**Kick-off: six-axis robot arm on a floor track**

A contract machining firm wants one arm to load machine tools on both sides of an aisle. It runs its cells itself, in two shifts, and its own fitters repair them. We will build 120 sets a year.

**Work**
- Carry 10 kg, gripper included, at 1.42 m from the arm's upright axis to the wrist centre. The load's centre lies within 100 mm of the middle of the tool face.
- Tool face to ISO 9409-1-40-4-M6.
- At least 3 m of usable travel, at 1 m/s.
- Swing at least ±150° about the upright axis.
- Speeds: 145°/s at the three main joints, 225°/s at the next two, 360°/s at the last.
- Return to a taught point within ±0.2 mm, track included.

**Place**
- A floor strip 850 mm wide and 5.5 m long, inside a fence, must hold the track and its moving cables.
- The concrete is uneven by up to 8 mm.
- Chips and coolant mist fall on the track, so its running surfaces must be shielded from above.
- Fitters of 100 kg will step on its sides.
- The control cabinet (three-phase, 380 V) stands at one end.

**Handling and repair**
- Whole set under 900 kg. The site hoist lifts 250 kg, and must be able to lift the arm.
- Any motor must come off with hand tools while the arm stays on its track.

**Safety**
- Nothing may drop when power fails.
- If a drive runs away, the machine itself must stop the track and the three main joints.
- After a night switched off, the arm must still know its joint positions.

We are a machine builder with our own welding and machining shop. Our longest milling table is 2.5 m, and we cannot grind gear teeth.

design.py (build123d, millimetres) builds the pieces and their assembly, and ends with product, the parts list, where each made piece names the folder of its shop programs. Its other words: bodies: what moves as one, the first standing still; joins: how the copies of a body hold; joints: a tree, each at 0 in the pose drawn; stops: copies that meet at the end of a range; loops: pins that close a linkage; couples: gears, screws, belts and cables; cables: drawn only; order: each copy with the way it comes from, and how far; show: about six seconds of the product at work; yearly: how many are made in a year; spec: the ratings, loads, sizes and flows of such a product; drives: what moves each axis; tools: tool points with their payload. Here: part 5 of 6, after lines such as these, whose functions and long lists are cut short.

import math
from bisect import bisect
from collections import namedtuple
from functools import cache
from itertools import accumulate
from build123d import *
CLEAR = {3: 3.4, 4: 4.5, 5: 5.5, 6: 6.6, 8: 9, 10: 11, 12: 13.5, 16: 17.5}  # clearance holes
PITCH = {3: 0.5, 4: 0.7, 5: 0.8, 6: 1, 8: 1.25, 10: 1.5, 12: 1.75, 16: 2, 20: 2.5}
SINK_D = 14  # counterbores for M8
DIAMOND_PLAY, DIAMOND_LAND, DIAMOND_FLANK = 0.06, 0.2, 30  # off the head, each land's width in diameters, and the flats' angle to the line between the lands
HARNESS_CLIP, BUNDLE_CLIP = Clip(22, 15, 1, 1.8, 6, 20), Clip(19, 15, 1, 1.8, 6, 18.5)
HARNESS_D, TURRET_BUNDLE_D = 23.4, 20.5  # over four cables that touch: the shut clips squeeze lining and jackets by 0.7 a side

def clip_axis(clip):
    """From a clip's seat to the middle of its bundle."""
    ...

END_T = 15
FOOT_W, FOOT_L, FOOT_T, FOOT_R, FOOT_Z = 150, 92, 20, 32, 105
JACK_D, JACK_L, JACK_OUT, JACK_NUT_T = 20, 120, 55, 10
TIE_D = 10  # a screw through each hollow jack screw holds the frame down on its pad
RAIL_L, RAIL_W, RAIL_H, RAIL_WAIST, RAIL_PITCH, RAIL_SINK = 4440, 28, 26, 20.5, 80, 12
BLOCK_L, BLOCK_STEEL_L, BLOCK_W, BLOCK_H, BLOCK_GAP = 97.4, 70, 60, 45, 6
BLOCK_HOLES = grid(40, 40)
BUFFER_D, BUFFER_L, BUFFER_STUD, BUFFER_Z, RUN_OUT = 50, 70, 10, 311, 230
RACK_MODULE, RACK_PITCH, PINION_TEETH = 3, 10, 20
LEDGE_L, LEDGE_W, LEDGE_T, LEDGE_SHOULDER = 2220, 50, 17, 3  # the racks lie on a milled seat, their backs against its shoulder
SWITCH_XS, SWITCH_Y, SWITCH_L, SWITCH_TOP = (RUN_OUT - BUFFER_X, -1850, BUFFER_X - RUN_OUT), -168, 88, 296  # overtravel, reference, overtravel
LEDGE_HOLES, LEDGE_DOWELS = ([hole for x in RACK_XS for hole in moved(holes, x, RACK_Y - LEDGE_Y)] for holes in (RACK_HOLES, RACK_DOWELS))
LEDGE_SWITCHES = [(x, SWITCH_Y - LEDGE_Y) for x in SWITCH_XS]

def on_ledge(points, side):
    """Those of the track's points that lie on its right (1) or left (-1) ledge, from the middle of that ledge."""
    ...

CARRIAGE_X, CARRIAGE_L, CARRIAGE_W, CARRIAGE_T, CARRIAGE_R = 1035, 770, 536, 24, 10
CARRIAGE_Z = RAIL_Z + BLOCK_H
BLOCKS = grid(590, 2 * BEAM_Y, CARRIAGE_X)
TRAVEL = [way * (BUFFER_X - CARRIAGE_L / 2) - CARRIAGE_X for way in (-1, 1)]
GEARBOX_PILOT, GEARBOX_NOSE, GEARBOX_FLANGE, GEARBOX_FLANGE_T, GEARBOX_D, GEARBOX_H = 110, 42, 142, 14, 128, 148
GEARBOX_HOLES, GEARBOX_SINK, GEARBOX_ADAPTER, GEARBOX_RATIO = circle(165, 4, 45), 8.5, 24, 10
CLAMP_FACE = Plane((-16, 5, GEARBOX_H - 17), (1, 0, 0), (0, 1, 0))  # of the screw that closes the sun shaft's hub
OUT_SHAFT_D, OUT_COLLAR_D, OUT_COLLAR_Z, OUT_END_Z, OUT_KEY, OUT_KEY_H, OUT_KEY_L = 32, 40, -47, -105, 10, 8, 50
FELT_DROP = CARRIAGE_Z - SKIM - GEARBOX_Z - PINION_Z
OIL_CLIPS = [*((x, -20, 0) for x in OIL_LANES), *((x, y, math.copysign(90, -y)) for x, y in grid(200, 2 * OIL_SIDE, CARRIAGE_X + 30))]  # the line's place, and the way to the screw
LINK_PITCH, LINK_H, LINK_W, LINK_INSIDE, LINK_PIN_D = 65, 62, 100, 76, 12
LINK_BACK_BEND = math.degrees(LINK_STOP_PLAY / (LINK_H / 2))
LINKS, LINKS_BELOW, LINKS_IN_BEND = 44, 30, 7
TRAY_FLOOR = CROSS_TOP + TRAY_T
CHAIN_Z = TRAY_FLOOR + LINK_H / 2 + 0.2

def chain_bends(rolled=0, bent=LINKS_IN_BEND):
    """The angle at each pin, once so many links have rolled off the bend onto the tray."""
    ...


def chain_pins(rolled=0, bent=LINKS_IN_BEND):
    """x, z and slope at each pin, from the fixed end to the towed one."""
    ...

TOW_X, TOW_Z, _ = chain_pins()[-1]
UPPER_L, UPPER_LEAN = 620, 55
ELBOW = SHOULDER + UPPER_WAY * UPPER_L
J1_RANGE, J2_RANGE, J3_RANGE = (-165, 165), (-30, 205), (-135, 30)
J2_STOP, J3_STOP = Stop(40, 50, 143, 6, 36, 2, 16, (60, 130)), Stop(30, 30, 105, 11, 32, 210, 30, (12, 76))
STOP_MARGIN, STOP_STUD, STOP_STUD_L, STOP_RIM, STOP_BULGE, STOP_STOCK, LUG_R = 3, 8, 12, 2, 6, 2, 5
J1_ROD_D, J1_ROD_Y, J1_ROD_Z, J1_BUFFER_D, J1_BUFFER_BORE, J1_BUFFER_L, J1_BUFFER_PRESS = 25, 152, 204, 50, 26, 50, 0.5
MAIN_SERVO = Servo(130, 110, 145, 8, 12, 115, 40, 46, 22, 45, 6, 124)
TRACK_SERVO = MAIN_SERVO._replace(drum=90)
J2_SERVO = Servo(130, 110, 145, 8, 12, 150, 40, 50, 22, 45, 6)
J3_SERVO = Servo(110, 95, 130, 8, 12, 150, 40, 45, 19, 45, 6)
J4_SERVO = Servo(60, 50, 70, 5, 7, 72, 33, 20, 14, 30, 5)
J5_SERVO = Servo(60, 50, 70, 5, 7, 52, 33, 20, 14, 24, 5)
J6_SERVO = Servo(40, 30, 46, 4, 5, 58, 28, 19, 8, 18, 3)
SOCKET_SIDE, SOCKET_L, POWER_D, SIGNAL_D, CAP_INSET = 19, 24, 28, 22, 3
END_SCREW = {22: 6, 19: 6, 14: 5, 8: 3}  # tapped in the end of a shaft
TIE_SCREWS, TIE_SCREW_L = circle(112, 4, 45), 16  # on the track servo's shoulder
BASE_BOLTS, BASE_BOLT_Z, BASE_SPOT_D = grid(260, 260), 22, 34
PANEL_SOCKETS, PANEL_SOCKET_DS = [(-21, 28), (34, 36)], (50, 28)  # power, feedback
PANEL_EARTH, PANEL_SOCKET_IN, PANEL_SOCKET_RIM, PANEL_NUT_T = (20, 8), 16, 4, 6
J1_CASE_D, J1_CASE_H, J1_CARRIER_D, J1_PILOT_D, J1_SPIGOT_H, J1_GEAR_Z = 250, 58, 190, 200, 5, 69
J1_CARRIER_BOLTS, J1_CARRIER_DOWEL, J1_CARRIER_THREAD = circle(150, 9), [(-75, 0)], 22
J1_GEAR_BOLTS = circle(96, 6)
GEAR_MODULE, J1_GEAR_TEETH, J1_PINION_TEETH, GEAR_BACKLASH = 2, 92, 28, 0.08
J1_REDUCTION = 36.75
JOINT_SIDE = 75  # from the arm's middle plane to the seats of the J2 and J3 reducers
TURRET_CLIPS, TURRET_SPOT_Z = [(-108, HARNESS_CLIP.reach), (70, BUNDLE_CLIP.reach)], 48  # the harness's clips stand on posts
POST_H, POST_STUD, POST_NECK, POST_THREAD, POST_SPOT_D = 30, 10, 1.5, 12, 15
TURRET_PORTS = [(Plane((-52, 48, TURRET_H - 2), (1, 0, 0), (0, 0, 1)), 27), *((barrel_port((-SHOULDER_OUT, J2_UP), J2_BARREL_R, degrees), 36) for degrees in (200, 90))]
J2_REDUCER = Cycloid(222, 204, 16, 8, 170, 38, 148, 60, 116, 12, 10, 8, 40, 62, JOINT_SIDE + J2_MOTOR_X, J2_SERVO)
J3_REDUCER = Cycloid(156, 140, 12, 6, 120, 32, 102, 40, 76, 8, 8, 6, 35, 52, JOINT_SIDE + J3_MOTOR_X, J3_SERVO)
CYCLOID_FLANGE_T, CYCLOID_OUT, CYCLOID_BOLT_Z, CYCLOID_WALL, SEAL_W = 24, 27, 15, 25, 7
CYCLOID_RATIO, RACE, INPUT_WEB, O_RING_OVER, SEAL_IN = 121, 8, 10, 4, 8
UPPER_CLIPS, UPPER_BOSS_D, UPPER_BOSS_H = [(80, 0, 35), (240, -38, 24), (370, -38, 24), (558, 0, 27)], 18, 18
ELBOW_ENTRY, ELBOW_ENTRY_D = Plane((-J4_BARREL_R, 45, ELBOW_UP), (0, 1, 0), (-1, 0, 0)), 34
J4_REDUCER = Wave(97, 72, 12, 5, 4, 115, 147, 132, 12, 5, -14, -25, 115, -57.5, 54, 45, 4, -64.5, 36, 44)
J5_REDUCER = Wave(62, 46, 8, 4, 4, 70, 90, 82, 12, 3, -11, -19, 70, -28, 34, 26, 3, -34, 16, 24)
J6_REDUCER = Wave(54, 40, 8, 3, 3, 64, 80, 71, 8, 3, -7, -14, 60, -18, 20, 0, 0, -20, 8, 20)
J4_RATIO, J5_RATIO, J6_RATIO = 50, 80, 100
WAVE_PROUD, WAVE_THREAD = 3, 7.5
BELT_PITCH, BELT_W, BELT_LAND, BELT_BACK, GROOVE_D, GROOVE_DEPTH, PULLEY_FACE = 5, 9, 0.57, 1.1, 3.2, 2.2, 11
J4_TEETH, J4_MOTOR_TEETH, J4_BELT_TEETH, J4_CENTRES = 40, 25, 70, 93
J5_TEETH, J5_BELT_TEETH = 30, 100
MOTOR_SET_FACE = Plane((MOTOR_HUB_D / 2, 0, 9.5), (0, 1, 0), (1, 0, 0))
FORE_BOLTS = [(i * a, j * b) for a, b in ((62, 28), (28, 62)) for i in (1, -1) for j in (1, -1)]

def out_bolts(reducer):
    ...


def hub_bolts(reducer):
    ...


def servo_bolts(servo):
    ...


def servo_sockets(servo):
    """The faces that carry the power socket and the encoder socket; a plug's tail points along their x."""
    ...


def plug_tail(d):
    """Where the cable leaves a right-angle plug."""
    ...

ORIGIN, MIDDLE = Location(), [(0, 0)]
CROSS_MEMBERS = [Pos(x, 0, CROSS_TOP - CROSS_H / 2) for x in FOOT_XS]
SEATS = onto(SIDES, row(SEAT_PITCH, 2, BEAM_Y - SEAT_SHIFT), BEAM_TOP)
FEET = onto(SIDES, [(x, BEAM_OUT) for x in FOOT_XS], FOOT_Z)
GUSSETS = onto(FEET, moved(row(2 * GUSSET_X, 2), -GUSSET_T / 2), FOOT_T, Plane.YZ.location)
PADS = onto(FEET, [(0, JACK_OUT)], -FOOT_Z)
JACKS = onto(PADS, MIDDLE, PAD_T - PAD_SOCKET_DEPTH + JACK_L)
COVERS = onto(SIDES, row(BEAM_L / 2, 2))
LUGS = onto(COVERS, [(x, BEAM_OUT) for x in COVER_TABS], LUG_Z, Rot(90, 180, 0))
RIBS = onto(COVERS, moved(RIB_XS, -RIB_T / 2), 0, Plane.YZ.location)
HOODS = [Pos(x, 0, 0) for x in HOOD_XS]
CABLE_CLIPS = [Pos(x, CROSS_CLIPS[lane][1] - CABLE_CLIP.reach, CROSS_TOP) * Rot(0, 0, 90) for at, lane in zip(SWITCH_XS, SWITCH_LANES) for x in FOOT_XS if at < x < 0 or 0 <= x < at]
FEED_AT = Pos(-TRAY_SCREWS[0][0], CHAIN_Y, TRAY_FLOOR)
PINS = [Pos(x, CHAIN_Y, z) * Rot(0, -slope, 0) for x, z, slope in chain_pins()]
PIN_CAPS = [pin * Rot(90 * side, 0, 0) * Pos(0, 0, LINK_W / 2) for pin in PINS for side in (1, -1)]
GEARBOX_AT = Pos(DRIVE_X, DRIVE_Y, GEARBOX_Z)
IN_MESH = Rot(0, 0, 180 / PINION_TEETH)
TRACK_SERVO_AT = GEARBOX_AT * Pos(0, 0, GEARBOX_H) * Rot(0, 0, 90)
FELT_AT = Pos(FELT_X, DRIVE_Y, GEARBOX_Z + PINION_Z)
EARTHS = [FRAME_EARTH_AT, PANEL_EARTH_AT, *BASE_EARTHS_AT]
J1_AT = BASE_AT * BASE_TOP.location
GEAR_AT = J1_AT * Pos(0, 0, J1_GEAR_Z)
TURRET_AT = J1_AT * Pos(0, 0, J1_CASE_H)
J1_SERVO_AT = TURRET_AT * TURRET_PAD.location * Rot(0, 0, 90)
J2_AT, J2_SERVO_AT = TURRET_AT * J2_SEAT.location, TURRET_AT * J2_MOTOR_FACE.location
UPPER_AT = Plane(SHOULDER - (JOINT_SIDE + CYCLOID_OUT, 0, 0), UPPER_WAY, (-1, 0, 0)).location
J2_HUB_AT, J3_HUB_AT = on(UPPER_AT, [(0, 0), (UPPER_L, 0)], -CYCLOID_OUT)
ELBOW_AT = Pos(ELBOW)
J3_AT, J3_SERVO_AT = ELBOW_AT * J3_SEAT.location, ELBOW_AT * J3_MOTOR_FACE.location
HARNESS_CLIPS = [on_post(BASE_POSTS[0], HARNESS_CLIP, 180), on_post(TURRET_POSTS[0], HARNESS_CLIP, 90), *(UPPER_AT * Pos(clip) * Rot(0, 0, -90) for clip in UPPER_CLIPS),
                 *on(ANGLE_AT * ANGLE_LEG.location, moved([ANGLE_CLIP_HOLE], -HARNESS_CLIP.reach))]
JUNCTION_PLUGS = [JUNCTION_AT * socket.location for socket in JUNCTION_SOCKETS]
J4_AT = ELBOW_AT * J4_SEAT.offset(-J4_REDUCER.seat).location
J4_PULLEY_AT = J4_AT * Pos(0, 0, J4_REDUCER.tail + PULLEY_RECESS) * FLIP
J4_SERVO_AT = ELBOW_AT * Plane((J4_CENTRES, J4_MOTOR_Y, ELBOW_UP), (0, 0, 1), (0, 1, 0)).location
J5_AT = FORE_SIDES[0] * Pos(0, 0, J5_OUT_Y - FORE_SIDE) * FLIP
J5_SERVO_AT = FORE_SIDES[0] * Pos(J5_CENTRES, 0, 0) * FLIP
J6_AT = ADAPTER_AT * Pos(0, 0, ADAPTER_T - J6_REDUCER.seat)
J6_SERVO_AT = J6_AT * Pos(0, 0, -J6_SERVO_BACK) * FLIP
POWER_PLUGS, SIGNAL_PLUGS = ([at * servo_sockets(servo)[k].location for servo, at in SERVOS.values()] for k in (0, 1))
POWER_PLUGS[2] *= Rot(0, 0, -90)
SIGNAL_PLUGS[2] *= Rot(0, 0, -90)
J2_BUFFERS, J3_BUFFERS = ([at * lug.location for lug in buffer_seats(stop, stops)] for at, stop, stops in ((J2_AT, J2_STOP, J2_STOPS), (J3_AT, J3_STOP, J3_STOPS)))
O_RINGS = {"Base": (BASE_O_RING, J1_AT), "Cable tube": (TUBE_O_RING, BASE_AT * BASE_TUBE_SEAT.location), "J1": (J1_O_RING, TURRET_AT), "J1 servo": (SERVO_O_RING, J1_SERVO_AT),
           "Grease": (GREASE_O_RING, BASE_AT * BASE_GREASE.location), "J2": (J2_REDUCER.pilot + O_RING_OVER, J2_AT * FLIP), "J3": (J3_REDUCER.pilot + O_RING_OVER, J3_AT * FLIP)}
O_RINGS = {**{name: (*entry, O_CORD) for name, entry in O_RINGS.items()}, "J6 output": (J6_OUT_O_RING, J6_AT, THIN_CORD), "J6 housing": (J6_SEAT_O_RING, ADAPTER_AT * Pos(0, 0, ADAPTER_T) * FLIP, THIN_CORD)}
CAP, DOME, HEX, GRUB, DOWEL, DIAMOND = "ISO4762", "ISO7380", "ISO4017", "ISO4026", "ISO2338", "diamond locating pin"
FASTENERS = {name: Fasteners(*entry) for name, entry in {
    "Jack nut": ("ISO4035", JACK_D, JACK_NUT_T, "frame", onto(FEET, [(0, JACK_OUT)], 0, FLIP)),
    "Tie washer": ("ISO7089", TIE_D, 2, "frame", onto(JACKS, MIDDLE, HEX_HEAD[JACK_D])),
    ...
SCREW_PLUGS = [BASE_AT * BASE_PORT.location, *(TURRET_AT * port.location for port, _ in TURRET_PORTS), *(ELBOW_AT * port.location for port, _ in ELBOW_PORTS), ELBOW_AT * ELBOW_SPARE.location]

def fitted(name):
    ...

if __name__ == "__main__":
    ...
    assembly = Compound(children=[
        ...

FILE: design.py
        *fitted("Jack nut"),  # Jack nut
        *fitted("Tie washer"),  # Tie washer
        *fitted("Tie screw"),  # Tie screw
        *fitted("Rail screw"),  # Rail screw
        *fitted("Rack screw"),  # Rack screw
        *fitted("Rack dowel"),  # Rack dowel
        *fitted("Hood screw"),  # Hood screw
        *fitted("Switch nut"),  # Switch nut
        *fitted("Tray screw"),  # Tray screw
        *fitted("Anchor screw"),  # Anchor screw
        *fitted("Cable clip screw"),  # Cable clip screw
        *fitted("Frame earth screw"),  # Frame earth screw
        *fitted("Cover screw"),  # Cover screw
        *fitted("Rib screw"),  # Rib screw
        *fitted("Block screw"),  # Block screw
        *fitted("Striker screw"),  # Striker screw
        *fitted("Oil clip screw"),  # Oil clip screw
        *fitted("Gearbox screw"),  # Gearbox screw
        *fitted("Drive plate washer"),  # Drive plate washer
        *fitted("Drive plate screw"),  # Drive plate screw
        *fitted("Track servo screw"),  # Track servo screw
        *fitted("Clamp screw"),  # Clamp screw
        *fitted("Pinion screw"),  # Pinion screw
        *fitted("Push block screw"),  # Push block screw
        *fitted("Push screw"),  # Push screw
        *fitted("Push screw nut"),  # Push screw nut
        *fitted("Tow screw"),  # Tow screw
        *fitted("Chain end screw"),  # Chain end screw
        *fitted("Lubricator screw"),  # Lubricator screw
        *fitted("Manifold screw"),  # Manifold screw
        *fitted("Base dowel"),  # Base dowel
        *fitted("Base washer"),  # Base washer
        *fitted("Base bolt"),  # Base bolt
        *fitted("Panel screw"),  # Panel screw
        *fitted("Earth screw"),  # Earth screw
        *fitted("Earth nut"),  # Earth nut
        *fitted("Base earth screw"),  # Base earth screw
        *fitted("Base clip screw"),  # Base clip screw
        *fitted("Lid screw"),  # Lid screw
        *fitted("Standoff screw"),  # Standoff screw
        *fitted("Board screw"),  # Board screw
        *fitted("J1 carrier screw"),  # J1 carrier screw
        *fitted("J1 carrier dowel"),  # J1 carrier dowel
        *fitted("Rod screw"),  # Rod screw
        *fitted("Centre gear screw"),  # Centre gear screw
        *fitted("Turret screw"),  # Turret screw
        *fitted("Turret dowel"),  # Turret dowel
        *fitted("J1 set screw"),  # J1 set screw
        *fitted("J1 servo screw"),  # J1 servo screw
        *fitted("J2 case screw"),  # J2 case screw
        *fitted("J2 input screw"),  # J2 input screw
        *fitted("J2 servo screw"),  # J2 servo screw
        *fitted("Turret clip screw"),  # Turret clip screw
        *fitted("J2 dowel"),  # J2 dowel
        *fitted("J3 dowel"),  # J3 dowel
        *fitted("Angle screw"),  # Angle screw
        *fitted("Elbow clip screw"),  # Elbow clip screw
        *fitted("Lead clip screw"),  # Lead clip screw
        *fitted("J2 hub washer"),  # J2 hub washer
        *fitted("J2 hub screw"),  # J2 hub screw
        *fitted("J3 hub washer"),  # J3 hub washer
        *fitted("J3 hub screw"),  # J3 hub screw
        *fitted("Arm clip screw"),  # Arm clip screw
        *fitted("Hatch screw"),  # Hatch screw
        *fitted("J3 case screw"),  # J3 case screw
        *fitted("J3 input screw"),  # J3 input screw
        *fitted("J3 servo screw"),  # J3 servo screw
        *fitted("J4 case screw"),  # J4 case screw
        *fitted("J4 pulley screw"),  # J4 pulley screw
        *fitted("J4 set screw"),  # J4 set screw
        *fitted("J4 servo screw"),  # J4 servo screw
        *fitted("Junction screw"),  # Junction screw
        *fitted("Bracket screw"),  # Bracket screw
        *fitted("Box screw"),  # Box screw
        *fitted("Ring screw"),  # Ring screw
        *fitted("J4 dowel"),  # J4 dowel
        *fitted("Forearm dowel"),  # Forearm dowel
        *fitted("Wrist clip screw"),  # Wrist clip screw
        *fitted("Forearm screw"),  # Forearm screw
        *fitted("J5 case screw"),  # J5 case screw
        *fitted("J5 pulley screw"),  # J5 pulley screw
        *fitted("J5 set screw"),  # J5 set screw
        *fitted("J5 servo screw"),  # J5 servo screw
        *fitted("J5 plate screw"),  # J5 plate screw
        *fitted("Stub screw"),  # Stub screw
        *fitted("Side cover screw"),  # Side cover screw
        *fitted("Wrist screw"),  # Wrist screw
        *fitted("J5 dowel"),  # J5 dowel
        *fitted("J6 servo screw"),  # J6 servo screw
        *fitted("J6 input screw"),  # J6 input screw
        *fitted("J6 case screw"),  # J6 case screw
        *fitted("Flange screw"),  # Flange screw
        *fitted("J6 dowel"),  # J6 dowel
    ])


# ================================================================ product
def xyz(v):
    return [round(c, 4) + 0 for c in v]


def way(frame, local=(0, 0, 1)):
    return xyz((frame * Pos(*local)).position - frame.position)


def copies(name, count=None):
    return [f"{name}-{k + 1}" for k in range(count or len(FASTENERS[name].places))]


def one(*names):
    return [f"{name}-1" for name in names]


def made(name, material, finish, **more):
    return {name: {"folder": name.lower().replace(" ", "_"), "material": material, "finish": finish, **more}}

def unit(sold_as, parts):
    """The parts of one bought unit: name, material, finish, grams and threads."""
    return {name: {"bought": sold_as, "material": material, "finish": finish, "grams": grams, **({"threads": sum(threads, [])} if threads else {})} for name, material, finish, grams, *threads in parts}


def thread(points, d, z0, z1, male=False, pitch=None, frame=ORIGIN):
    return [{"male": male, "d": d, "pitch": pitch or PITCH[d], "from": xyz((frame * Pos(x, y, z0)).position), "to": xyz((frame * Pos(x, y, z1)).position)} for x, y in points]


def servo_unit(axis, servo, rating, grams):
    end = END_SCREW[servo.shaft]
    sockets = [[thread(MIDDLE, d, SOCKET_L, 0, True, 1, face.location)] * (servo.size > 100) for d, face in zip((POWER_D, SIGNAL_D), servo_sockets(servo))]
    return unit(f"AC servo motor, {servo.size} frame, {rating}, 3000 rpm{', 6000 at most' * (servo.size < 100)}, with shaft seal, 24 V brake and absolute encoder{', one keyed latching plug' * (servo is J6_SERVO)}", [
        (f"{axis} stator", "steel", "black paint", round(0.56 * grams)), (f"{axis} rotor", "steel", "bright steel", round(0.22 * grams), thread(MIDDLE, end, -servo.out, 2.5 * end - servo.out)),
        (f"{axis} brake", "steel", "black paint", round(0.16 * grams), *sockets[0]), (f"{axis} encoder", "aluminium", "black paint", round(0.06 * grams), *sockets[1]),
        *[(f"{axis} tie screw", "steel", "bright steel", 4)] * (servo is TRACK_SERVO), *[(f"{axis} plug", "PA6", "black plastic", 4)] * (servo is J6_SERVO)])


def cycloid_unit(axis, reducer, rating, case, carrier, bearing, gear):
    return unit(f"cycloidal reducer {reducer.flange}, {CYCLOID_RATIO} to 1, {rating}", [
        (f"{axis} case", "alloy steel", "grey steel", case), (f"{axis} carrier", "alloy steel", "grey steel", carrier, thread(out_bolts(reducer), reducer.out_screw, CYCLOID_OUT, CYCLOID_OUT - 20)),
        (f"{axis} main bearing", "bearing steel", "ground steel", bearing), (f"{axis} input gear", "alloy steel", "ground steel", gear)])


def wave_unit(axis, reducer, sold_as, finish, housing, output, generator):
    hub = [thread(hub_bolts(reducer), reducer.hub_screw, reducer.tail, reducer.tail + 6)] if reducer.hub_screw else []
    return unit(f"strain wave reducer, {sold_as}", [
        (f"{axis} housing", "alloy steel", finish, housing), (f"{axis} output", "bearing steel", "bright steel", output, thread(out_bolts(reducer), reducer.out_screw, 0, -WAVE_THREAD)),
        (f"{axis} wave generator", "alloy steel", "bright steel", generator, *hub)])


def standard_name(f):
    size = {"ISO2338": f"{f.d}x{f.length}", "ISO4035": f"M{f.d}" + "x1" * (f.d == 12), "ISO4032": f"M{f.d}", "ISO7089": f"M{f.d}"}
    return f"{f.standard} {size.get(f.standard, f'M{f.d}x{f.length}')}"


STEEL, SHEET, IRON, CAST_ALLOY, ALLOY, GEAR_STEEL = "mild steel S235", "steel DC01", "cast iron", "aluminium A356", "aluminium 6061-T6", "case-hardening steel 16MnCr5"
GREY, YELLOW, BLUE, PALE = "#34373b paint", "#e9a50f paint", "#2b3163 paint", "#77797b paint"
ARM_LEADS = [("Arm power", PANEL_SOCKET_DS[0], "6 poles of 630 V 40 A, 19 of 250 V 13 A, and earth", 190), ("Arm feedback", PANEL_SOCKET_DS[1], "26 poles, 50 V 3 A", 60)]
PIECES = {name: entry for group in [
    *(made(name, STEEL, GREY) for name in ("Beam", "Cross member", "End plate", "Rail seat", "Gusset", "Floor pad", "Cover lug", "Cover rib", "Rib foot")),
    *(made(name, STEEL, GREY, threads=thread(on_ledge(LEDGE_SWITCHES, side), 12, LEDGE_SHOULDER, -LEDGE_T, pitch=1)) for name, side in (("Rack ledge", 1), ("Left rack ledge", -1))),
    made("Striker", STEEL, "zinc steel"), made("Foot plate", STEEL, GREY, threads=thread([(0, JACK_OUT)], JACK_D, FOOT_T, 0)),
    made("Rail cover", SHEET, YELLOW), made("Rack hood", SHEET, YELLOW), made("Chain tray", SHEET, GREY), made("Carriage plate", STEEL, PALE), made("Drive plate", STEEL, PALE), made("Push block", STEEL, "zinc steel"),
    *(made(name, "steel C45", "blackened steel") for name in ("Pinion spacer", "End washer", "Wrist stub", "Tool flange")), made("Tow web", STEEL, YELLOW), made("Tow cheek", STEEL, YELLOW),
    *(made(name, IRON, BLUE) for name in ("Base", "Turret")),
    *(made(name, CAST_ALLOY, BLUE) for name in ("Upper arm", "Elbow", "Forearm", "Side cover")),
    *(made(name, SHEET, BLUE) for name in ("Connector panel", "Battery lid", "Hatch cover", "Motor box")),
    made("Wrist body", CAST_ALLOY, "#2a2b2e paint"), made("Battery board", "FR4", "green"), made("J1 cable tube", "steel C45", "ground steel"), made("J4 cable tube", "acetal (POM)", "white plastic"),
    made("Centre gear", GEAR_STEEL, "grey steel"), made("J1 pinion", GEAR_STEEL, "grey steel"), made("J1 tube liner", "acetal (POM)", "black plastic"),
    made("J4 nut plate", STEEL, "zinc steel"), made("Harness angle", STEEL, "zinc steel"), made("J1 stop slider", "steel C45", "blackened steel"), made("J1 stop rod", "hardened shaft steel", "ground steel"),
    *(made(name, ALLOY, "aluminium") for name in ("J4 pulley", "J5 pulley", "Motor bracket", "Forearm ring", "J5 motor plate", "J6 adapter")),
    unit(f"profile rail 30, {RAIL_L} long, with two carriages of 38.7 kN", [
        ("Guide rail", "bearing steel", "ground steel", 19850), ("Guide block", "bearing steel", "ground steel", 880, thread(BLOCK_HOLES, 8, BLOCK_H, BLOCK_H - 10))]),
    unit(f"DIN 6885 A key {OUT_KEY} x {OUT_KEY_H} x {OUT_KEY_L}", [("Pinion key", "steel C45", "bright steel", 30)]),
    unit("helical rack and pinion set, module 3, 20 teeth, hardened and ground, with felt lubricating pinion", [
        ("Rack", "steel C45", "blackened steel", 5690), ("Track pinion", "alloy steel", "ground steel", 740),
        ("Felt pinion", "felt", "grey felt", 30), ("Felt pinion axle", "steel", "zinc steel", 130, thread(MIDDLE, 10, FELT_DROP + 15, FELT_DROP, True))]),
    unit(f"planetary gearbox 142, {GEARBOX_RATIO} to 1, 310 N m", [
        ("Gearbox housing", "steel", "#c4c2bb paint", 9500, thread(servo_bolts(MAIN_SERVO), 8, GEARBOX_H, GEARBOX_H - 16), thread(GEARBOX_HOLES, 8, 0, GEARBOX_FLANGE_T)),
        ("Gearbox planet carrier", "alloy steel", "bright steel", 4200, thread(MIDDLE, 10, OUT_END_Z, OUT_END_Z + 24)), ("Gearbox sun shaft", "alloy steel", "bright steel", 700, thread(MIDDLE, 5, -5.75, -16, frame=CLAMP_FACE.location))]),
    unit("cable chain 45 x 75, R150, self-supporting to 2.5 m, with end brackets", [
        ("Chain link", "PA6-GF30", "black plastic", 150), ("Chain pin", "PA6", "#e3c21a plastic", 2), ("Chain anchor", "PA6-GF30", "black plastic", 130), ("Chain end", "PA6-GF30", "black plastic", 105)]),
    unit(f"hollow levelling screw M{JACK_D} x {JACK_L}, bore {CLEAR[TIE_D]}, class 8.8", [("Jack screw", "steel", "blackened steel", 260, thread(MIDDLE, JACK_D, 0, -JACK_L, True))]),
    unit(f"cellular polyurethane stop buffer {BUFFER_D} x {BUFFER_L} with M{BUFFER_STUD} stud, 210 J, 12 kN", [("Buffer", "rubber", "black rubber", 120, thread(MIDDLE, BUFFER_STUD, -END_T, 0, True))]),
    unit("inductive proximity switch M12, 8 mm, 24 V PNP", [("Proximity switch", "brass", "nickel", 45, thread(MIDDLE, 12, -6, 4 - SWITCH_L, True, 1))]),
    unit("electric lubricator 24 V 12 W, 0.25 l, with level switch", [("Lubricator", "aluminium", "black paint", 650), ("Oil reservoir", "PC", "clear", 50)]),
    unit("oil metering manifold, 5 outlets", [("Manifold", "aluminium", "aluminium", 70)]),
    unit("heavy-duty connector housing, power 500 V 40 A and signal, with two M32 side glands", [("Feed socket", "aluminium", "black paint", 650)]),
    unit("junction block with 3 motor and 3 encoder plugs, keyed and latching, 250 V 10 A", [("Junction block", "PA6", "black plastic", 70), ("Junction plug", "PA6", "black plastic", 4)]),
    unit(f"split rubber cable grommet {ELBOW_ENTRY_D}, two holes", [("Harness grommet", "rubber", "black rubber", 19)]),
    unit("nylon P-clip 5 mm, 10 wide, M4, black", [("Cable clip", "PA6", "black plastic", 0.6)]),
    unit("nylon P-clip 5 mm, 10 wide, M4, natural", [("Oil clip", "PA6", "white plastic", 0.6)]),
    unit("nylon P-clip 10 mm, 10 wide, M4", [("Wrist clip", "PA6", "black plastic", 0.9)]),
    unit("long-legged P-clip 16 mm, band 15 wide, rubber-lined steel, M6", [("Lead clip", "steel", "zinc steel", 11), ("Lead clip liner", "rubber", "black rubber", 2)]),
    unit(f"hollow polyurethane buffer {J1_BUFFER_D} x {J1_BUFFER_BORE} x {J1_BUFFER_L}, 95 Shore A, 300 J, 29 kN", [("J1 stop buffer", "rubber", "#d9662a plastic", 86)]),
    *(unit(f"polyurethane stop buffer {stop.d} x {stop.l}, 95 Shore A, on a steel plate with M{STOP_STUD} stud, {rating}", [
        (f"{axis} stop buffer", "rubber", "black rubber", grams, thread(MIDDLE, STOP_STUD, -STOP_STUD_L, 0, True))]) for axis, stop, rating, grams in (("J2", J2_STOP, "270 J, 25 kN", 95), ("J3", J3_STOP, "90 J, 14 kN", 38))),
    unit("spring lock washer M5, DIN 127 B, 5.1 x 9.2 x 1.2", [("Earth washer", "zinc steel", "zinc steel", 0.36)]),
    *(unit(f"long-legged P-clip {clip.d} mm, band 15 wide, rubber-lined steel, M6", [(f"{kind} clip", "steel", "zinc steel", grams), (f"{kind} clip liner", "rubber", "black rubber", 3)])
      for kind, clip, grams in (("Harness", HARNESS_CLIP, 14), ("Bundle", BUNDLE_CLIP, 12))),
    unit("male-female hexagon standoff M6 x 30 + 10, 10 across flats, brass", [("Clip post", "brass", "brass", 21.7, thread(MIDDLE, 6, -POST_NECK, -POST_STUD, True), thread(MIDDLE, 6, POST_H, POST_H - POST_THREAD))]),
    unit("bare ring terminal 6 mm2, M5", [("Earth terminal", "copper, tinned", "tin", 2.2)]),
    *(unit(f"circular panel socket M{d}, {rating}, with nut", [
        (f"{name} socket", "aluminium", "nickel", grams, thread(MIDDLE, d, -PANEL_SOCKET_IN, 0, True, 1), thread(MIDDLE, d, PANEL_SOCKET_RIM + SOCKET_L, PANEL_SOCKET_RIM, True, 1)),
        (f"{name} socket nut", "brass", "nickel", {28: 20, 50: 38}[d], thread(MIDDLE, d, 0, PANEL_NUT_T, False, 1))]) for name, d, rating, grams in ARM_LEADS),
    *(unit(f"keyed right-angle plug M{d}, {rating}, with cable clamp", [(f"{name} plug", "aluminium", "black paint", round(1.5 * grams), thread(MIDDLE, d, 2, SOCKET_L, False, 1))])
      for name, d, rating, grams in (*ARM_LEADS, ("Power", POWER_D, "6 poles, 630 V 30 A", 64), ("Encoder", SIGNAL_D, "7 poles, 50 V 3 A", 34))),
    servo_unit("Track", TRACK_SERVO, "1.5 kW, 4.8 N m, 17 bit", 8300), servo_unit("J1", MAIN_SERVO, "1.5 kW, 4.8 N m", 8500), servo_unit("J2", J2_SERVO, "2 kW, 6.4 N m", 10500),
    servo_unit("J3", J3_SERVO, "750 W, 2.4 N m", 6000), servo_unit("J4", J4_SERVO, "400 W, 1.27 N m", 1700), servo_unit("J5", J5_SERVO, "200 W, 0.64 N m", 1300), servo_unit("J6", J6_SERVO, "150 W, 0.48 N m", 700),
    unit(f"hollow cycloidal reducer {J1_CASE_D}, {J1_REDUCTION} to 1, 980 N m", [
        ("J1 case", "alloy steel", "bright steel", 8400), ("J1 carrier", "alloy steel", "grey steel", 8600, thread(J1_CARRIER_BOLTS, 12, 0, J1_CARRIER_THREAD)),
        ("J1 main bearing", "bearing steel", "ground steel", 250), ("J1 input shaft", "alloy steel", "ground steel", 900, thread(J1_GEAR_BOLTS, 5, J1_GEAR_Z, J1_GEAR_Z - 10))]),
    cycloid_unit("J2", J2_REDUCER, "784 N m", 5100, 6800, 190, 460), cycloid_unit("J3", J3_REDUCER, "245 N m", 2300, 2800, 130, 380),
    wave_unit("J4", J4_REDUCER, "size 32 with 36 mm hollow shaft, 50 to 1, 76 N m", "bright steel", 3060, 900, 400),
    wave_unit("J5", J5_REDUCER, f"full-length hat type, size 20, {J5_RATIO} to 1, 34 N m, peak 74", "grey steel", 430, 340, 100),
    wave_unit("J6", J6_REDUCER, f"flat type, size 17, {J6_RATIO} to 1, 16 N m, peak 37", "blackened steel", 230, 200, 28),
    *(unit(f"timing pulley HTD 5M, {teeth} teeth, 9 mm belt, bore 14, keyway", [(f"{axis} motor pulley", "aluminium", "aluminium", grams, thread(MIDDLE, 4, 0, -6, frame=MOTOR_SET_FACE.location))])
      for axis, teeth, grams in (("J4", J4_MOTOR_TEETH, 45), ("J5", J5_TEETH, 60))),
    *(unit(f"toothed belt HTD {teeth * BELT_PITCH}-5M-9", [(f"{axis} belt", "rubber", "black rubber", grams)])
      for axis, teeth, grams in (("J4", J4_BELT_TEETH, 11), ("J5", J5_BELT_TEETH, 16))),
    unit("thin section bearing 80 x 100 x 10, radial, C3 play, 15 kN", [
        ("Gear bearing outer ring", "bearing steel", "ground steel", 69.8), ("Gear bearing inner ring", "bearing steel", "ground steel", 62.5), ("Gear bearing balls", "steel balls in a brass cage", "brass", 19.3)]),
    unit("sealed thin section bearing 61810-2RS C3, 50 x 65 x 7, greased for life, 6.1 kN", [
        ("Wrist bearing seal", "rubber", "black rubber", 0.4),
        ("Wrist bearing outer ring", "bearing steel", "ground steel", 23.6), ("Wrist bearing inner ring", "bearing steel", "ground steel", 20.7), ("Wrist bearing balls", "steel balls in a brass cage", "brass", 6.9)]),
    *(unit(f"rotary shaft seal {size}, type A, nbr", [(f"{axis} seal", "rubber", "black rubber", grams)]) for axis, size, grams in (("J1", "60 x 80 x 8", 39), ("J2", "40 x 62 x 7", 27), ("J3", "35 x 52 x 7", 18))),
    {f"{name} O-ring": {"bought": f"ORING {bore}x{cord}"} for name, (bore, _, cord) in O_RINGS.items()},
    unit("taper screw plug DIN906 M10x1, steel, hexagon socket 5", [("Screw plug", STEEL, "blackened steel", 3.9, thread(MIDDLE, 10, 0, -8, True, 1))]),
    unit("brass board spacer M3 x 10, tapped at both ends", [("Standoff", "brass", "brass", 1.76, thread(MIDDLE, 3, 0, 5), thread(MIDDLE, 3, 10, 5))]),
    {name: {"bought": standard_name(f), "finish": "blackened steel"} for name, f in FASTENERS.items() if f.standard != DIAMOND},
    *(unit(f"{DIAMOND} {f.d} x {f.length}, hardened and ground, press shank {f.d} m6, head {f.d - DIAMOND_PLAY:g} h6", [(name, "steel", "ground steel", {4: 0.9, 6: 2.8, 8: 6.3}[f.d])])
      for name, f in FASTENERS.items() if f.standard == DIAMOND),
] for name, entry in group.items()}


def servo_case(axis):
    return one(f"{axis} stator", f"{axis} brake", f"{axis} encoder") + copies("Track tie screw", len(TIE_SCREWS)) * (axis == "Track")


def plugs(*numbers):
    return [f"{kind} plug-{k}" for k in numbers for kind in ("Power", "Encoder")]


def link_body(k):
    return "frame" if k < 0 else "carriage" if k == LINKS else f"link {k + 1}"


def pins_at(k):
    return [f"Chain pin-{2 * k + 1}", f"Chain pin-{2 * k + 2}"]


def lined_clip(kind, number):
    return [f"{kind} clip-{number}", f"{kind} clip liner-{number}"]


def harness_clips(*numbers):
    return [copy for number in numbers for copy in lined_clip("Harness", number)]


def earth(number):
    return [f"Earth terminal-{number}", f"Earth washer-{number}"]


def bearing_parts(name):
    return one(f"{name} inner ring", f"{name} outer ring", f"{name} balls")


BASE_PLUG, *ARM_PLUGS = copies("Screw plug", len(SCREW_PLUGS))
TURRET_PLUGS, ELBOW_PLUGS = ARM_PLUGS[:len(TURRET_PORTS)], ARM_PLUGS[len(TURRET_PORTS):]
BODIES = {
    "frame": copies("Beam", 2),
    "carriage": [*one("Carriage plate", "Drive plate", "Push block", "Gearbox housing", "Felt pinion axle", "Lubricator", "Oil reservoir", "Manifold", "Tow web", "Tow cheek", "Chain end", "Base", "Connector panel",
                      "Battery lid", "Battery board", "J1 stop slider", "J1 stop rod", "Base O-ring", "Cable tube O-ring", "Grease O-ring", "J1 cable tube", "J1 tube liner", "J1 carrier"),
                 *copies("J1 stop buffer", 2), BASE_PLUG, *copies("Guide block", 4), *copies("Striker", 4), *copies("Oil clip", len(OIL_CLIPS)),
                 *earth(2), *earth(3), *earth(4), *copies("Clip post", 2), *harness_clips(1), *lined_clip("Bundle", 1),
                 *(f"{name} {part}-1" for name, *_ in ARM_LEADS for part in ("socket", "socket nut", "plug")), *copies("Standoff", 4), *servo_case("Track"), *plugs(1), *pins_at(LINKS)],
    "pinion": one("Gearbox planet carrier", "Pinion spacer", "Pinion key", "Track pinion", "End washer"),
    "Track rotor": one("Track rotor", "Gearbox sun shaft"),
    "felt pinion": one("Felt pinion"),
    "turret": [*one("Turret", "J1 case", "J1 O-ring", "J1 servo O-ring", "J1 seal", "J2 case", "J2 O-ring", "J2 seal", "Gear bearing outer ring", "Gear bearing balls"), *copies("J1 main bearing", 2), *copies("J2 main bearing", 2),
               *servo_case("J1"), *servo_case("J2"), *plugs(2, 3), *TURRET_PLUGS, "Clip post-3", "Clip post-4", *harness_clips(2), *lined_clip("Bundle", 2), *copies("J2 stop buffer", 2)],
    "centre gear": one("Centre gear", "J1 input shaft", "Gear bearing inner ring"),
    "J1 rotor": one("J1 rotor", "J1 pinion"),
    "J2 rotor": one("J2 rotor", "J2 input gear"),
    "upper arm": [*one("Upper arm", "Hatch cover", "J2 carrier", "J3 carrier"), *harness_clips(3, 4, 5, 6)],
    "elbow": [*one("Elbow", "J3 case", "J3 O-ring", "J3 seal", "J4 housing", "J4 belt", "Motor bracket", "Junction block", "Motor box", "Harness grommet", "Harness angle", "J4 nut plate"), *copies("J3 main bearing", 2), *copies("J3 stop buffer", 2),
              *servo_case("J3"), *servo_case("J4"), *plugs(4), *ELBOW_PLUGS, *copies("Junction plug", len(JUNCTION_PLUGS)), "Clip post-5", *lined_clip("Lead", 1), *lined_clip("Lead", 2), *harness_clips(7)],
    "J3 rotor": one("J3 rotor", "J3 input gear"),
    "J4 input": one("J4 wave generator", "J4 pulley"),
    "J4 rotor": one("J4 rotor", "J4 motor pulley"),
    "forearm": [*one("Forearm", "J4 output", "Forearm ring", "J4 cable tube", "J5 housing", "J5 belt", "J5 motor plate", "Wrist stub", "Wrist bearing inner ring", "Wrist clip"), *copies("Side cover", 2), *servo_case("J5")],
    "J5 input": one("J5 wave generator", "J5 pulley"),
    "J5 rotor": one("J5 rotor", "J5 motor pulley"),
    "wrist": [*one("Wrist body", "J5 output", "Wrist bearing outer ring", "Wrist bearing balls", "J6 adapter", "J6 housing", "J6 housing O-ring", "J6 plug"), *copies("Wrist bearing seal", 2), *servo_case("J6")],
    "J6 rotor": one("J6 rotor", "J6 wave generator"),
    "flange": one("Tool flange", "J6 output", "J6 output O-ring"),
    **{link_body(k): [f"Chain link-{k + 1}", *pins_at(k)] for k in range(LINKS)},
}
for name, fasteners in FASTENERS.items():
    BODIES[fasteners.body] += copies(name)


def hinge(name, carrier, moves, frame, span=None, sense=1):
    return {"name": name, "type": "hinge", "on": carrier, "moves": moves, "at": xyz(frame.position), "axis": way(frame, (0, 0, sense)), **({"range": span} if span else {})}


def spins(body, carrier, frame):
    return hinge(body, carrier, body, frame)


# Ranges count from the pose as drawn. The track's is from buffer to buffer; it works over the 3,100 mm between its overtravel switches.
# J1, J2 and J3 meet their buffered stops 2 to 3 degrees past each end of their ranges.
JOINTS = [
    {"name": "track", "type": "slide", "on": "frame", "moves": "carriage", "at": [CARRIAGE_X, 0, CARRIAGE_Z], "axis": [1, 0, 0], "range": TRAVEL},
    hinge("J1", "carriage", "turret", J1_AT, list(J1_RANGE)),
    hinge("J2", "turret", "upper arm", J2_AT, list(J2_RANGE), -1),
    hinge("J3", "upper arm", "elbow", J3_AT, list(J3_RANGE), -1),
    hinge("J4", "elbow", "forearm", J4_AT, [-170, 170]),
    hinge("J5", "forearm", "wrist", J5_AT, [-120, 120]),
    hinge("J6", "wrist", "flange", J6_AT, [-360, 360]),
    spins("pinion", "carriage", GEARBOX_AT), spins("Track rotor", "carriage", TRACK_SERVO_AT), spins("felt pinion", "carriage", FELT_AT),
    spins("centre gear", "turret", GEAR_AT), spins("J1 rotor", "turret", J1_SERVO_AT), spins("J2 rotor", "turret", J2_SERVO_AT), spins("J3 rotor", "elbow", J3_SERVO_AT),
    spins("J4 input", "elbow", J4_PULLEY_AT), spins("J4 rotor", "elbow", J4_SERVO_AT), spins("J5 input", "forearm", J5_AT), spins("J5 rotor", "forearm", J5_SERVO_AT), spins("J6 rotor", "wrist", J6_SERVO_AT),
    *({**hinge(link_body(k), link_body(k - 1), link_body(k), PINS[k] * Rot(90, 0, 0), [-LINK_BACK_BEND * (k > 0) - bend, 30 - bend]), "limp": True} for k, bend in enumerate(chain_bends()[:-1])),
]


def geared(follows, drive, ratio, *between, **how):
    return {"follows": follows, "drive": drive, **({"ratio": ratio} if ratio else {}), "between": list(between), **how}


ROLL = -360 / (PINION_TEETH * RACK_PITCH)
COUPLES = [
    geared("pinion", "track", ROLL, "Track pinion-1", "Rack-4", unit=True),
    geared("felt pinion", "track", ROLL, "Felt pinion-1", "Rack-3", unit=True),
    geared("Track rotor", "pinion", GEARBOX_RATIO, "Gearbox sun shaft-1", "Gearbox planet carrier-1", unit=True),
    geared("centre gear", "J1", J1_REDUCTION, "J1 input shaft-1", "J1 carrier-1", unit=True),
    geared("J1 rotor", "centre gear", -J1_GEAR_TEETH / J1_PINION_TEETH, "J1 pinion-1", "Centre gear-1"),
    geared("J2 rotor", "J2", CYCLOID_RATIO, "J2 input gear-1", "J2 carrier-1", unit=True),
    geared("J3 rotor", "J3", -CYCLOID_RATIO, "J3 input gear-1", "J3 carrier-1", unit=True),
    geared("J4 input", "J4", J4_RATIO, "J4 wave generator-1", "J4 output-1", unit=True),
    geared("J4 rotor", "J4 input", None, "J4 motor pulley-1", "J4 pulley-1", belt="J4 belt-1"),
    geared("J5 input", "J5", -J5_RATIO, "J5 wave generator-1", "J5 output-1", unit=True),
    geared("J5 rotor", "J5 input", None, "J5 motor pulley-1", "J5 pulley-1", belt="J5 belt-1"),
    geared("J6 rotor", "J6", J6_RATIO, "J6 wave generator-1", "J6 output-1", unit=True),
]

PINNED = {"Carriage plate": ["Base dowel"], "Base": ["J1 carrier dowel"], "Turret": ["Turret dowel"], "Upper arm": ["J2 dowel", "J3 dowel"],
          "Forearm ring": ["J4 dowel", "Forearm dowel"], "Wrist body": ["J5 dowel"], "Tool flange": ["J6 dowel"]}

# The frame, the covers' ribs and the tow bracket are MIG welded
JOINS = [
    *([member, beam, "weld"] for member in copies("Cross member", len(CROSS_MEMBERS)) + copies("End plate", 2) for beam in copies("Beam", 2)),
    *([copy, f"Beam-{1 + 2 * k // len(places)}", "weld"] for name, places in (("Rail seat", SEATS), ("Foot plate", FEET), ("Gusset", GUSSETS), ("Cover lug", LUGS)) for k, copy in enumerate(copies(name, len(places)))),
    *([gusset, f"Foot plate-{1 + k // 2}", "weld"] for k, gusset in enumerate(copies("Gusset", len(GUSSETS)))),
    ["Rack ledge-1", "Beam-1", "weld"], ["Left rack ledge-1", "Beam-1", "weld"], ["Tow cheek-1", "Tow web-1", "weld"],
    *([rib, f"Rib foot-{1 + k}", "weld"] for k, rib in enumerate(copies("Cover rib", len(RIBS)))),
    *([pin, "Rack ledge-1" if x > 0 else "Left rack ledge-1", "press"] for pin, (x, _) in zip(copies("Rack dowel"), LEDGE_DOWELS)),
    *([pin, f"{holder}-1", "press"] for holder, names in PINNED.items() for name in names for pin in copies(name)),
    ["J1 tube liner-1", "J1 cable tube-1", "press"],
    ["Track rotor-1", "Gearbox sun shaft-1", "clamp"],
    ["J1 seal-1", "Turret-1", "press"], ["J2 seal-1", "Turret-1", "press"], ["J3 seal-1", "Elbow-1", "press"], ["Harness grommet-1", "Elbow-1", "press"],
    ["Wrist bearing inner ring-1", "Wrist stub-1", "press"], ["Gear bearing inner ring-1", "Centre gear-1", "press"],
]

UP, DOWN, EAST, WEST, FAR, NEAR = [0, 0, 1], [0, 0, -1], [1, 0, 0], [-1, 0, 0], [0, 1, 0], [0, -1, 0]


def put(what, side, travel, **how):
    return {"put": one(what) if isinstance(what, str) else what, "from": side, "travel": travel, **how}


def start(what):
    return {"put": one(what) if isinstance(what, str) else what}


def build(name, steps, side, travel):
    """A group that is built aside and then put in."""
    return [{"group": name, "steps": steps}, put([f"@{name}"], side, travel)]


def fasten(*names, only=lambda place: True, travel=None, **how):
    """Each set of fasteners along its own axis."""
    steps = []
    for name in names:
        ways = {}
        for copy, place in zip(copies(name), FASTENERS[name].places):
            if only(place):
                ways.setdefault(tuple(way(place)), []).append(copy)
        steps += [put(some, list(side), travel or FASTENERS[name].length + 40, **how) for side, some in ways.items()]
    return steps


def in_from_side(name, sides, lift, reach):
    """Fasteners that come sideways to their place over the hole."""
    return [{"put": [copy], "path": [xyz(over := Vector(way(place)) * lift), xyz(over + Vector(side) * reach)]} for copy, place, side in zip(copies(name), FASTENERS[name].places, sides)]


def by_side(name, places, travel):
    both = copies(name, len(places))
    return [put(both[:len(both) // 2], NEAR, travel), put(both[len(both) // 2:], FAR, travel)]


def whole_servo(axis):
    return [*servo_case(axis), f"{axis} rotor-1"]


def under_block(place):
    return any(abs(place.position.X - x) < BLOCK_L / 2 + SINK_D / 2 for x, _ in BLOCKS)


def with_pins(holder):
    return [start(holder), *fasten(*PINNED[holder])]


def put_earth(number):
    return [put([copy], way(EARTHS[number - 1]), 200 if number != 2 else 30) for copy in earth(number)]


def cycloid_joint(axis):
    return [*build(f"{axis} reducer", [start([*one(f"{axis} case", f"{axis} carrier"), *copies(f"{axis} main bearing", 2)]), put(f"{axis} O-ring", EAST, 60)], WEST, 80), *fasten(f"{axis} case screw"),
            put(f"{axis} seal", EAST, 50),
            *build(f"{axis} motor", [start(whole_servo(axis)), put(f"{axis} input gear", WEST, 60), *fasten(f"{axis} input screw")], EAST, 160), *fasten(f"{axis} servo screw", travel=260)]


def screw_in_buffers(axis, places):
    return [put([buffer], way(place), STOP_STUD_L + 8) for buffer, place in zip(copies(f"{axis} stop buffer", 2), places)]


def plug_in(number):
    return [put([plug], way(place), 50) for plug, place in zip(plugs(number), (POWER_PLUGS[number - 1], SIGNAL_PLUGS[number - 1]))]


def plug_up(some):
    return [put([plug], way(place), 40) for plug, place in zip(copies("Screw plug", len(SCREW_PLUGS)), SCREW_PLUGS) if plug in some]


def slip_on(belt):
    """The endless belt goes over both pulleys while its servo is still slack; "wound" is the nearest word"""
    return {"put": one(belt), "in_place": "wound"}


def stand_rib(number):
    """Over the cover lugs, and under the carriage's edge."""
    return [{"group": f"rib {number}", "steps": [start([f"Rib foot-{number}"]), put([f"Cover rib-{number}"], UP, 30)]},
            {"put": [f"@rib {number}"], "path": [[0, 0, 24], [0, 120 if number > len(RIBS) / 2 else -120, 24]]}]


def lay_cover(number):
    return {"put": [f"Rail cover-{number}"], "path": [[0, 0, 25], [0, 200 if number > 2 else -200, 25]]}


FORE_POCKET_WAYS = [way(J4_AT, (math.copysign(abs(x) > abs(y), x), math.copysign(abs(y) > abs(x), y), 0)) for x, y in FORE_BOLTS]
BASE_BOLT_WAYS = [FAR if y > 0 else NEAR for _, y in BASE_BOLTS]
RIB_SCREW_WAYS = [FAR if place.position.Y > 0 else NEAR for place in FASTENERS["Rib screw"].places]
WELDMENT = [
    start("Beam"), put(copies("Cross member", len(CROSS_MEMBERS)), FAR, 100), put(["Beam-2"], FAR, 100), put("Rack ledge", UP, 100), put("Left rack ledge", UP, 100),
    put(copies("Rail seat", 4)[::2], UP, 50), put(copies("Rail seat", 4)[1::2], UP, 50), *by_side("Foot plate", FEET, 100), put(copies("Gusset", len(GUSSETS)), UP, 150), *by_side("Cover lug", LUGS, 100),
    put("End plate", WEST, 50), put(["End plate-2"], EAST, 50),
    put(copies("Jack screw", len(JACKS)), UP, 200), *fasten("Jack nut", travel=120),
]
CHAIN_ORDER = [
    start("Chain anchor"), *(put([link], way(pin, (1, 0, 0)), LINK_PITCH) for link, pin in zip([*copies("Chain link", LINKS), "Chain end-1"], PINS)),
    put(copies("Chain pin", len(PIN_CAPS))[::2], NEAR, 20), put(copies("Chain pin", len(PIN_CAPS))[1::2], FAR, 20),
]

TRACK_ORDER = [
    start(copies("Floor pad", len(PADS))), *build("frame", WELDMENT, UP, 100), *fasten("Tie washer", "Tie screw"),
    put([*copies("Guide rail", 2), *copies("Guide block", 4)], UP, 150),
    *fasten("Rail screw", only=lambda place: not under_block(place)), *fasten("Rail screw", only=under_block, aside={block: [2 * RAIL_PITCH, 0, 0] for block in copies("Guide block", 4)}),
    put(copies("Proximity switch", 3), UP, 200), *fasten("Switch nut", travel=150),
    *(put([rack], FAR, 20, path=[[0, 40, 0], [0, 40, 150]]) for rack in copies("Rack", 4)), *fasten("Rack screw", "Rack dowel"),
    put(copies("Rack hood", len(HOODS)), UP, 150), *fasten("Hood screw"),
    put(copies("Buffer", 4)[:2], EAST, 30), put(copies("Buffer", 4)[2:], WEST, 30),
    put(copies("Chain tray", 2), UP, 200), *fasten("Tray screw"), put("Feed socket", UP, 200),
    put(copies("Cable clip", len(CABLE_CLIPS)), UP, 200), *put_earth(1), *fasten("Cable clip screw", "Frame earth screw"),
    *build("chain", CHAIN_ORDER, UP, 200), *fasten("Anchor screw"),
    {"group": "carriage", "steps": [start("Carriage plate"), put(one("Felt pinion axle", "Felt pinion"), DOWN, 50), *fasten("Base dowel"), put(copies("Striker", 4), DOWN, 30), *fasten("Striker screw")]},
    {"put": ["@carriage"], "path": [[0, 8, 0], [0, 8, 120]]},
    *fasten("Block screw"),
    {"group": "gearbox", "steps": [start(one("Gearbox housing", "Gearbox planet carrier", "Gearbox sun shaft")), put("Drive plate", DOWN, 150), *fasten("Gearbox screw"), put("Pinion spacer", DOWN, 70),
                                   put("Pinion key", way(IN_MESH, (1, 0, 0)), 30), put("Track pinion", DOWN, 60), put("End washer", DOWN, 30), *fasten("Pinion screw")]}, {"put": ["@gearbox"], "path": [[0, 8, 0], [0, 8, 200]]},
    put("Push block", UP, 50), *fasten("Push block screw"), *build("push screw", [start("Push screw"), put("Push screw nut", NEAR, 50)], FAR, 60), *fasten("Drive plate washer", "Drive plate screw"),
    put(whole_servo("Track"), UP, 100), *fasten("Track servo screw", travel=260), *fasten("Clamp screw", travel=90), *plug_in(1),
    put(one("Lubricator", "Oil reservoir"), UP, 100), *fasten("Lubricator screw"), put("Manifold", UP, 50), *fasten("Manifold screw"), put(copies("Oil clip", len(OIL_CLIPS)), UP, 50), *fasten("Oil clip screw"),
    *build("tow bracket", [start("Tow web"), put("Tow cheek", NEAR, 30)], WEST, 100), *fasten("Tow screw", "Chain end screw"),
    *(step for k in range(len(RIBS)) for step in stand_rib(k + 1)), *in_from_side("Rib screw", RIB_SCREW_WAYS, 32, 60),
]
WRIST_ORDER = [
    start("Forearm"), put("Wrist body", NEAR, 200), put(one("J5 housing", "J5 output", "J5 wave generator"), WEST, 60), *fasten("J5 case screw"), put("J5 dowel", way(J5_AT), 120), *fasten("Wrist screw", travel=120),
    *build("J6 drive", [start(whole_servo("J6")), put("J6 adapter", NEAR, 40), *fasten("J6 servo screw", travel=120), put("J6 wave generator", NEAR, 40), *fasten("J6 input screw")], NEAR, 150),
    *build("J6 reducer", [start(one("J6 housing", "J6 output")), put("J6 housing O-ring", FAR, 20)], NEAR, 40), *fasten("J6 case screw"),
    put("J6 output O-ring", NEAR, 20), *build("flange", with_pins("Tool flange"), NEAR, 30), *fasten("Flange screw"),
    put("J6 plug", EAST, 60), *build("stub", [start("Wrist stub"), put(bearing_parts("Wrist bearing") + copies("Wrist bearing seal", 2), WEST, 30)], EAST, 60), *fasten("Stub screw"),
    put("Wrist clip", EAST, 30), *fasten("Wrist clip screw"),
    put("J5 pulley", WEST, 40), *fasten("J5 pulley screw"),
    *build("J5 motor", [start(whole_servo("J5")), put("J5 motor plate", WEST, 50), *fasten("J5 servo screw", travel=120), put("J5 motor pulley", WEST, 40), *fasten("J5 set screw")], WEST, 150),
    slip_on("J5 belt"), *fasten("J5 plate screw"),
]
ELBOW_ORDER = [
    start("Elbow"), *screw_in_buffers("J3", J3_BUFFERS), put("Harness grommet", WEST, 30),
    put("Harness angle", WEST, 30), *fasten("Angle screw"), put(harness_clips(7), FAR, 40), *fasten("Elbow clip screw"),
    put(["Clip post-5"], WEST, 40), put(lined_clip("Lead", 1), WEST, 40), put(lined_clip("Lead", 2), EAST, 40), *fasten("Lead clip screw"),
    *cycloid_joint("J3"), *plug_in(4), *plug_up(ELBOW_PLUGS),
    *build("J4 reducer", [start(one("J4 housing", "J4 output", "J4 wave generator")), put("J4 pulley", FAR, 40), *fasten("J4 pulley screw")], NEAR, 100), *fasten("J4 case screw"),
    *build("J4 motor", [start(whole_servo("J4")), put("J4 motor pulley", NEAR, 40), *fasten("J4 set screw"), put("Motor bracket", NEAR, 60), put("J4 nut plate", NEAR, 40), *fasten("J4 servo screw", travel=140)], EAST, 120),
    slip_on("J4 belt"), *fasten("Bracket screw"), put(["Junction block-1", *copies("Junction plug", len(JUNCTION_PLUGS))], EAST, 100), *fasten("Junction screw", travel=100),
    *build("ring", with_pins("Forearm ring"), NEAR, 30), *fasten("Ring screw"), put("J4 cable tube", NEAR, 130),
    *build("forearm", WRIST_ORDER, NEAR, 50), *in_from_side("Forearm screw", FORE_POCKET_WAYS, 30, 80), put("Side cover", WEST, 50), put(["Side cover-2"], EAST, 50), *fasten("Side cover screw"),
    put("Motor box", EAST, 100), *fasten("Box screw"),
]
PANEL_ORDER = [
    start("Connector panel"), *fasten("Earth screw"), *put_earth(2), *fasten("Earth nut"),
    *(step for name, *_ in ARM_LEADS for step in (put(f"{name} socket", FAR, 40), put(f"{name} socket nut", NEAR, 40))),
]
LID_ORDER = [start("Battery lid"), put(copies("Standoff", 4), NEAR, 30), *fasten("Standoff screw"), put("Battery board", NEAR, 30), *fasten("Board screw")]
J1_ORDER = [
    start([*one("J1 carrier", "J1 case", "J1 input shaft"), *copies("J1 main bearing", 2)]), put("Centre gear", UP, 40), *fasten("Centre gear screw"), put(bearing_parts("Gear bearing"), UP, 30), put("J1 O-ring", UP, 50),
    *build("turret", [*with_pins("Turret"), put("J1 seal", DOWN, 80)], UP, 100), *fasten("Turret screw"),
]
ARM_ORDER = [
    *with_pins("Base"), put("J1 stop slider", UP, 60), put(copies("J1 stop buffer", 2), UP, 60), put("J1 stop rod", EAST, 220), *fasten("Rod screw"), *plug_up([BASE_PLUG]),
    put(one("Base O-ring", "Cable tube O-ring", "Grease O-ring"), UP, 30), *build("cable tube", [start("J1 cable tube"), put("J1 tube liner", UP, 160)], UP, 40),
    *build("J1", J1_ORDER, UP, 150), *fasten("J1 carrier screw", travel=240),
    put(copies("Clip post", 2), DOWN, 200), put(harness_clips(1), DOWN, 200), put(lined_clip("Bundle", 1), DOWN, 200), *put_earth(3), *put_earth(4), *fasten("Base clip screw", "Base earth screw", travel=200),
    put("J1 servo O-ring", UP, 30), *build("J1 motor", [start(whole_servo("J1")), put("J1 pinion", DOWN, 60), *fasten("J1 set screw")], UP, 100), *fasten("J1 servo screw", travel=260), *plug_in(2),
    *screw_in_buffers("J2", J2_BUFFERS), *cycloid_joint("J2"), *plug_in(3), *plug_up(TURRET_PLUGS),
    put(["Clip post-3", "Clip post-4"], UP, 40), put(harness_clips(2), WEST, 40), put(lined_clip("Bundle", 2), UP, 40), *fasten("Turret clip screw"),
    *build("upper arm", with_pins("Upper arm"), WEST, 50),
    *fasten("J2 hub washer", "J2 hub screw", travel=80), *build("elbow", ELBOW_ORDER, EAST, 60), *fasten("J3 hub washer", "J3 hub screw", travel=80),
    *(put(harness_clips(number), WEST, 80) for number in (3, 4, 5, 6)), *fasten("Arm clip screw", travel=90), put("Hatch cover", WEST, 30), *fasten("Hatch screw"),
    *build("panel", PANEL_ORDER, FAR, 60), *fasten("Panel screw"), *build("lid", LID_ORDER, FAR, 60), *fasten("Lid screw"),
]
ORDER = [
    *TRACK_ORDER, *build("arm", ARM_ORDER, UP, 300), *in_from_side("Base washer", BASE_BOLT_WAYS, 30, 300), *in_from_side("Base bolt", BASE_BOLT_WAYS, 60, 300),
    put("Arm feedback plug", FAR, 50), put("Arm power plug", FAR, 50), *(lay_cover(k + 1) for k in range(len(COVERS))), *fasten("Cover screw"),
]


def run_along(count, seconds, first, last):
    steps = []
    for k in range(1, count + 1):
        rolled, bent = -k / 4, LINKS_IN_BEND
        for _ in range(8):  # the bend takes as many links as keep the upper run at its height
            bent *= (TOW_Z - CHAIN_Z) / (chain_pins(rolled, bent)[-1][1] - CHAIN_Z)
        links = {link_body(n): round(now - drawn, 3) for n, (now, drawn) in enumerate(zip(chain_bends(rolled, bent), chain_bends())) if n < LINKS and n != LINKS - 3}
        arm = {joint: round(first[joint] + (last[joint] - first[joint]) * k / count, 2) for joint in last}
        steps.append({"move": {"track": round(chain_pins(rolled, bent)[-1][0] - TOW_X, 2), **arm, **links}, "seconds": seconds / count, "steady": True})
    return steps


PICK = {"J1": 20, "J2": 100, "J3": -75, "J4": 0, "J5": -65, "J6": 90}
CARRY = {"J1": 0, "J2": 55, "J3": -65, "J4": 0, "J5": -60, "J6": 0}
OFFER = {"J1": -150, "J2": 70, "J3": -70, "J4": 90, "J5": 45, "J6": -180}
PLACE = {"J1": -160, "J2": 105, "J3": -80, "J4": 0, "J5": -65, "J6": -90}
SHOW = [{"move": PICK, "seconds": 1.4}, {"move": CARRY, "seconds": 0.8}, *run_along(60, 2.4, CARRY, OFFER), {"move": PLACE, "seconds": 1.4}]

BLACK, ORANGE, OIL, EARTH = "black rubber", "#d9662a plastic", "#d8d2b8 plastic", "#9db52c plastic"
BEND = 3.6  # radius of a cable's bends, in diameters


def spot(frame, x=0, y=0, z=0):
    return (frame * Pos(x, y, z)).position


def via(carrier, frame, *points):
    return [(carrier, spot(frame, *point)) for point in points]


def swept(corners, radius):
    """Body, point and direction at both ends, and where each rounded corner begins and ends."""
    ways = [(b - a).normalized() for (_, a), (_, b) in zip(corners, corners[1:])]
    stations = [(*corners[0], ways[0])]
    for (carrier, point), u, v in zip(corners[1:], ways, ways[1:]):
        back = radius * math.tan(math.radians(u.get_angle(v)) / 2)
        stations += [(carrier, point - u * back, u), (carrier, point + v * back, v)] if back > 0.5 else [(carrier, point, u)]
    return [*stations, (*corners[-1], ways[-1])]


def beside(stations, offset):
    """The same way for one cable of a bundle."""
    lane, last = [], stations[0][2]
    for carrier, point, heading in stations:
        if last.get_angle(heading) > 0.01:
            offset = offset.rotate(Axis((0, 0, 0), last.cross(heading)), last.get_angle(heading))
        lane.append((carrier, point + offset, heading))
        last = heading
    return lane


def cable(d, *parts, finish=BLACK):
    """Parts are lists of corners, which are rounded, or of stations."""
    stations, corners = [], []
    for part in parts:
        if len(part[0]) == 2:
            corners += part
            continue
        (carrier, point, _), (last, end, _) = part[0], part[-1]
        stations += (swept([*corners, (carrier, point)], BEND * d)[bool(stations):-1] if corners else []) + part
        corners = [(last, end)]
    if len(corners) > 1:
        stations += swept(corners, BEND * d)[bool(stations):]
    return {"d": d, "finish": finish, "through": [[carrier, xyz(point), xyz(heading)] for carrier, point, heading in stations]}


def into_plug(carrier, place, d, straight):
    tail = plug_tail(d)
    return via(carrier, place, tail + (straight, 0, 0), tail)


def in_chain(lane):
    return [("frame", spot(FEED_AT, 0, lane, CHAIN_Z - TRAY_FLOOR), Vector(EAST)), *((link_body(k), spot(pin, LINK_PITCH / 2, lane), Vector(way(pin, (1, 0, 0)))) for k, pin in enumerate(PINS))]


def off_chain(lane, run, *points):
    return via("carriage", PINS[-1], (run, lane)) + via("carriage", ORIGIN, *points)


def backward(stations):
    return [(carrier, point, -heading) for carrier, point, heading in stations[::-1]]


# Eight cables cross J1 in two bundles. Each is clipped in the base, hangs in a loop, rises through the tube and is clipped on the turret:
# 0.7 m between clips for 165 degrees, in torsion cable that takes 360 a metre.
# One bundle feeds J1 and J2. The other goes on under the shoulder, into the upper arm on the J2 axis, and out of it on the J3 axis.
# It is laid untwisted at mid-range, with 0.43 m between clips for 118 degrees of J2 and 0.34 m for 83 of J3.
HARNESS_R, HARNESS_OUT, BUNDLE_X, LOOP_Y, LOOP_Z = 44, 150, 11, -90, 32
IN_ARM = [(x, y, z + clip_axis(HARNESS_CLIP)) for x, y, z in UPPER_CLIPS]
OVER_TURRET, BY_TURRET = (TURRET_SPOT_Z + POST_H + clip_axis(clip) for clip in (HARNESS_CLIP, BUNDLE_CLIP))
ON_ELBOW, LOOP_X = spot(HARNESS_CLIPS[-1], z=clip_axis(HARNESS_CLIP)) - ELBOW, -JOINT_SIDE - CYCLOID_OUT - HARNESS_OUT
HARNESS = swept([*via("turret", TURRET_AT, (-BUNDLE_X, 0, 30), (-BUNDLE_X, 0, OVER_TURRET), (-135, 0, OVER_TURRET), (LOOP_X, -72, OVER_TURRET)), *via("turret", J2_HUB_AT, (0, 0, CYCLOID_OUT + HARNESS_OUT)),
                 *via("upper arm", UPPER_AT, *((x, *IN_ARM[clip][1:]) for x, clip in ((0, 0), (97, 0), (215, 1), (400, 2), (541, 3), (UPPER_L, 3)))),
                 *via("elbow", ELBOW_AT, (LOOP_X, 0, 0), (LOOP_X, ON_ELBOW.Y, ON_ELBOW.Z), ON_ELBOW + (HARNESS_CLIP.width / 2, 0, 0))], HARNESS_R)
TURRET_BUNDLE = swept(via("turret", TURRET_AT, (BUNDLE_X, 0, 30), (BUNDLE_X, 0, BY_TURRET), (TURRET_CLIPS[1][0] + 10, 0, BY_TURRET)), HARNESS_R)


def packed(bundle_d, d, degrees):
    """From a bundle's middle to one of its cables, as they stand in the J1 tube."""
    return Vector((bundle_d - d) / 2, 0, 0).rotate(Axis.Z, degrees)


J1_POWER, J1_SIGNAL, J2_POWER, J2_SIGNAL = (packed(TURRET_BUNDLE_D, d, degrees) for d, degrees in ((10, 135), (7, 45), (10, 315), (7, 225)))
WRIST_POWER, WRIST_SIGNAL, J3_POWER, J3_SIGNAL = (packed(HARNESS_D, d, degrees) for d, degrees in ((12, 32), (10, 158), (9, 245), (7, 308)))
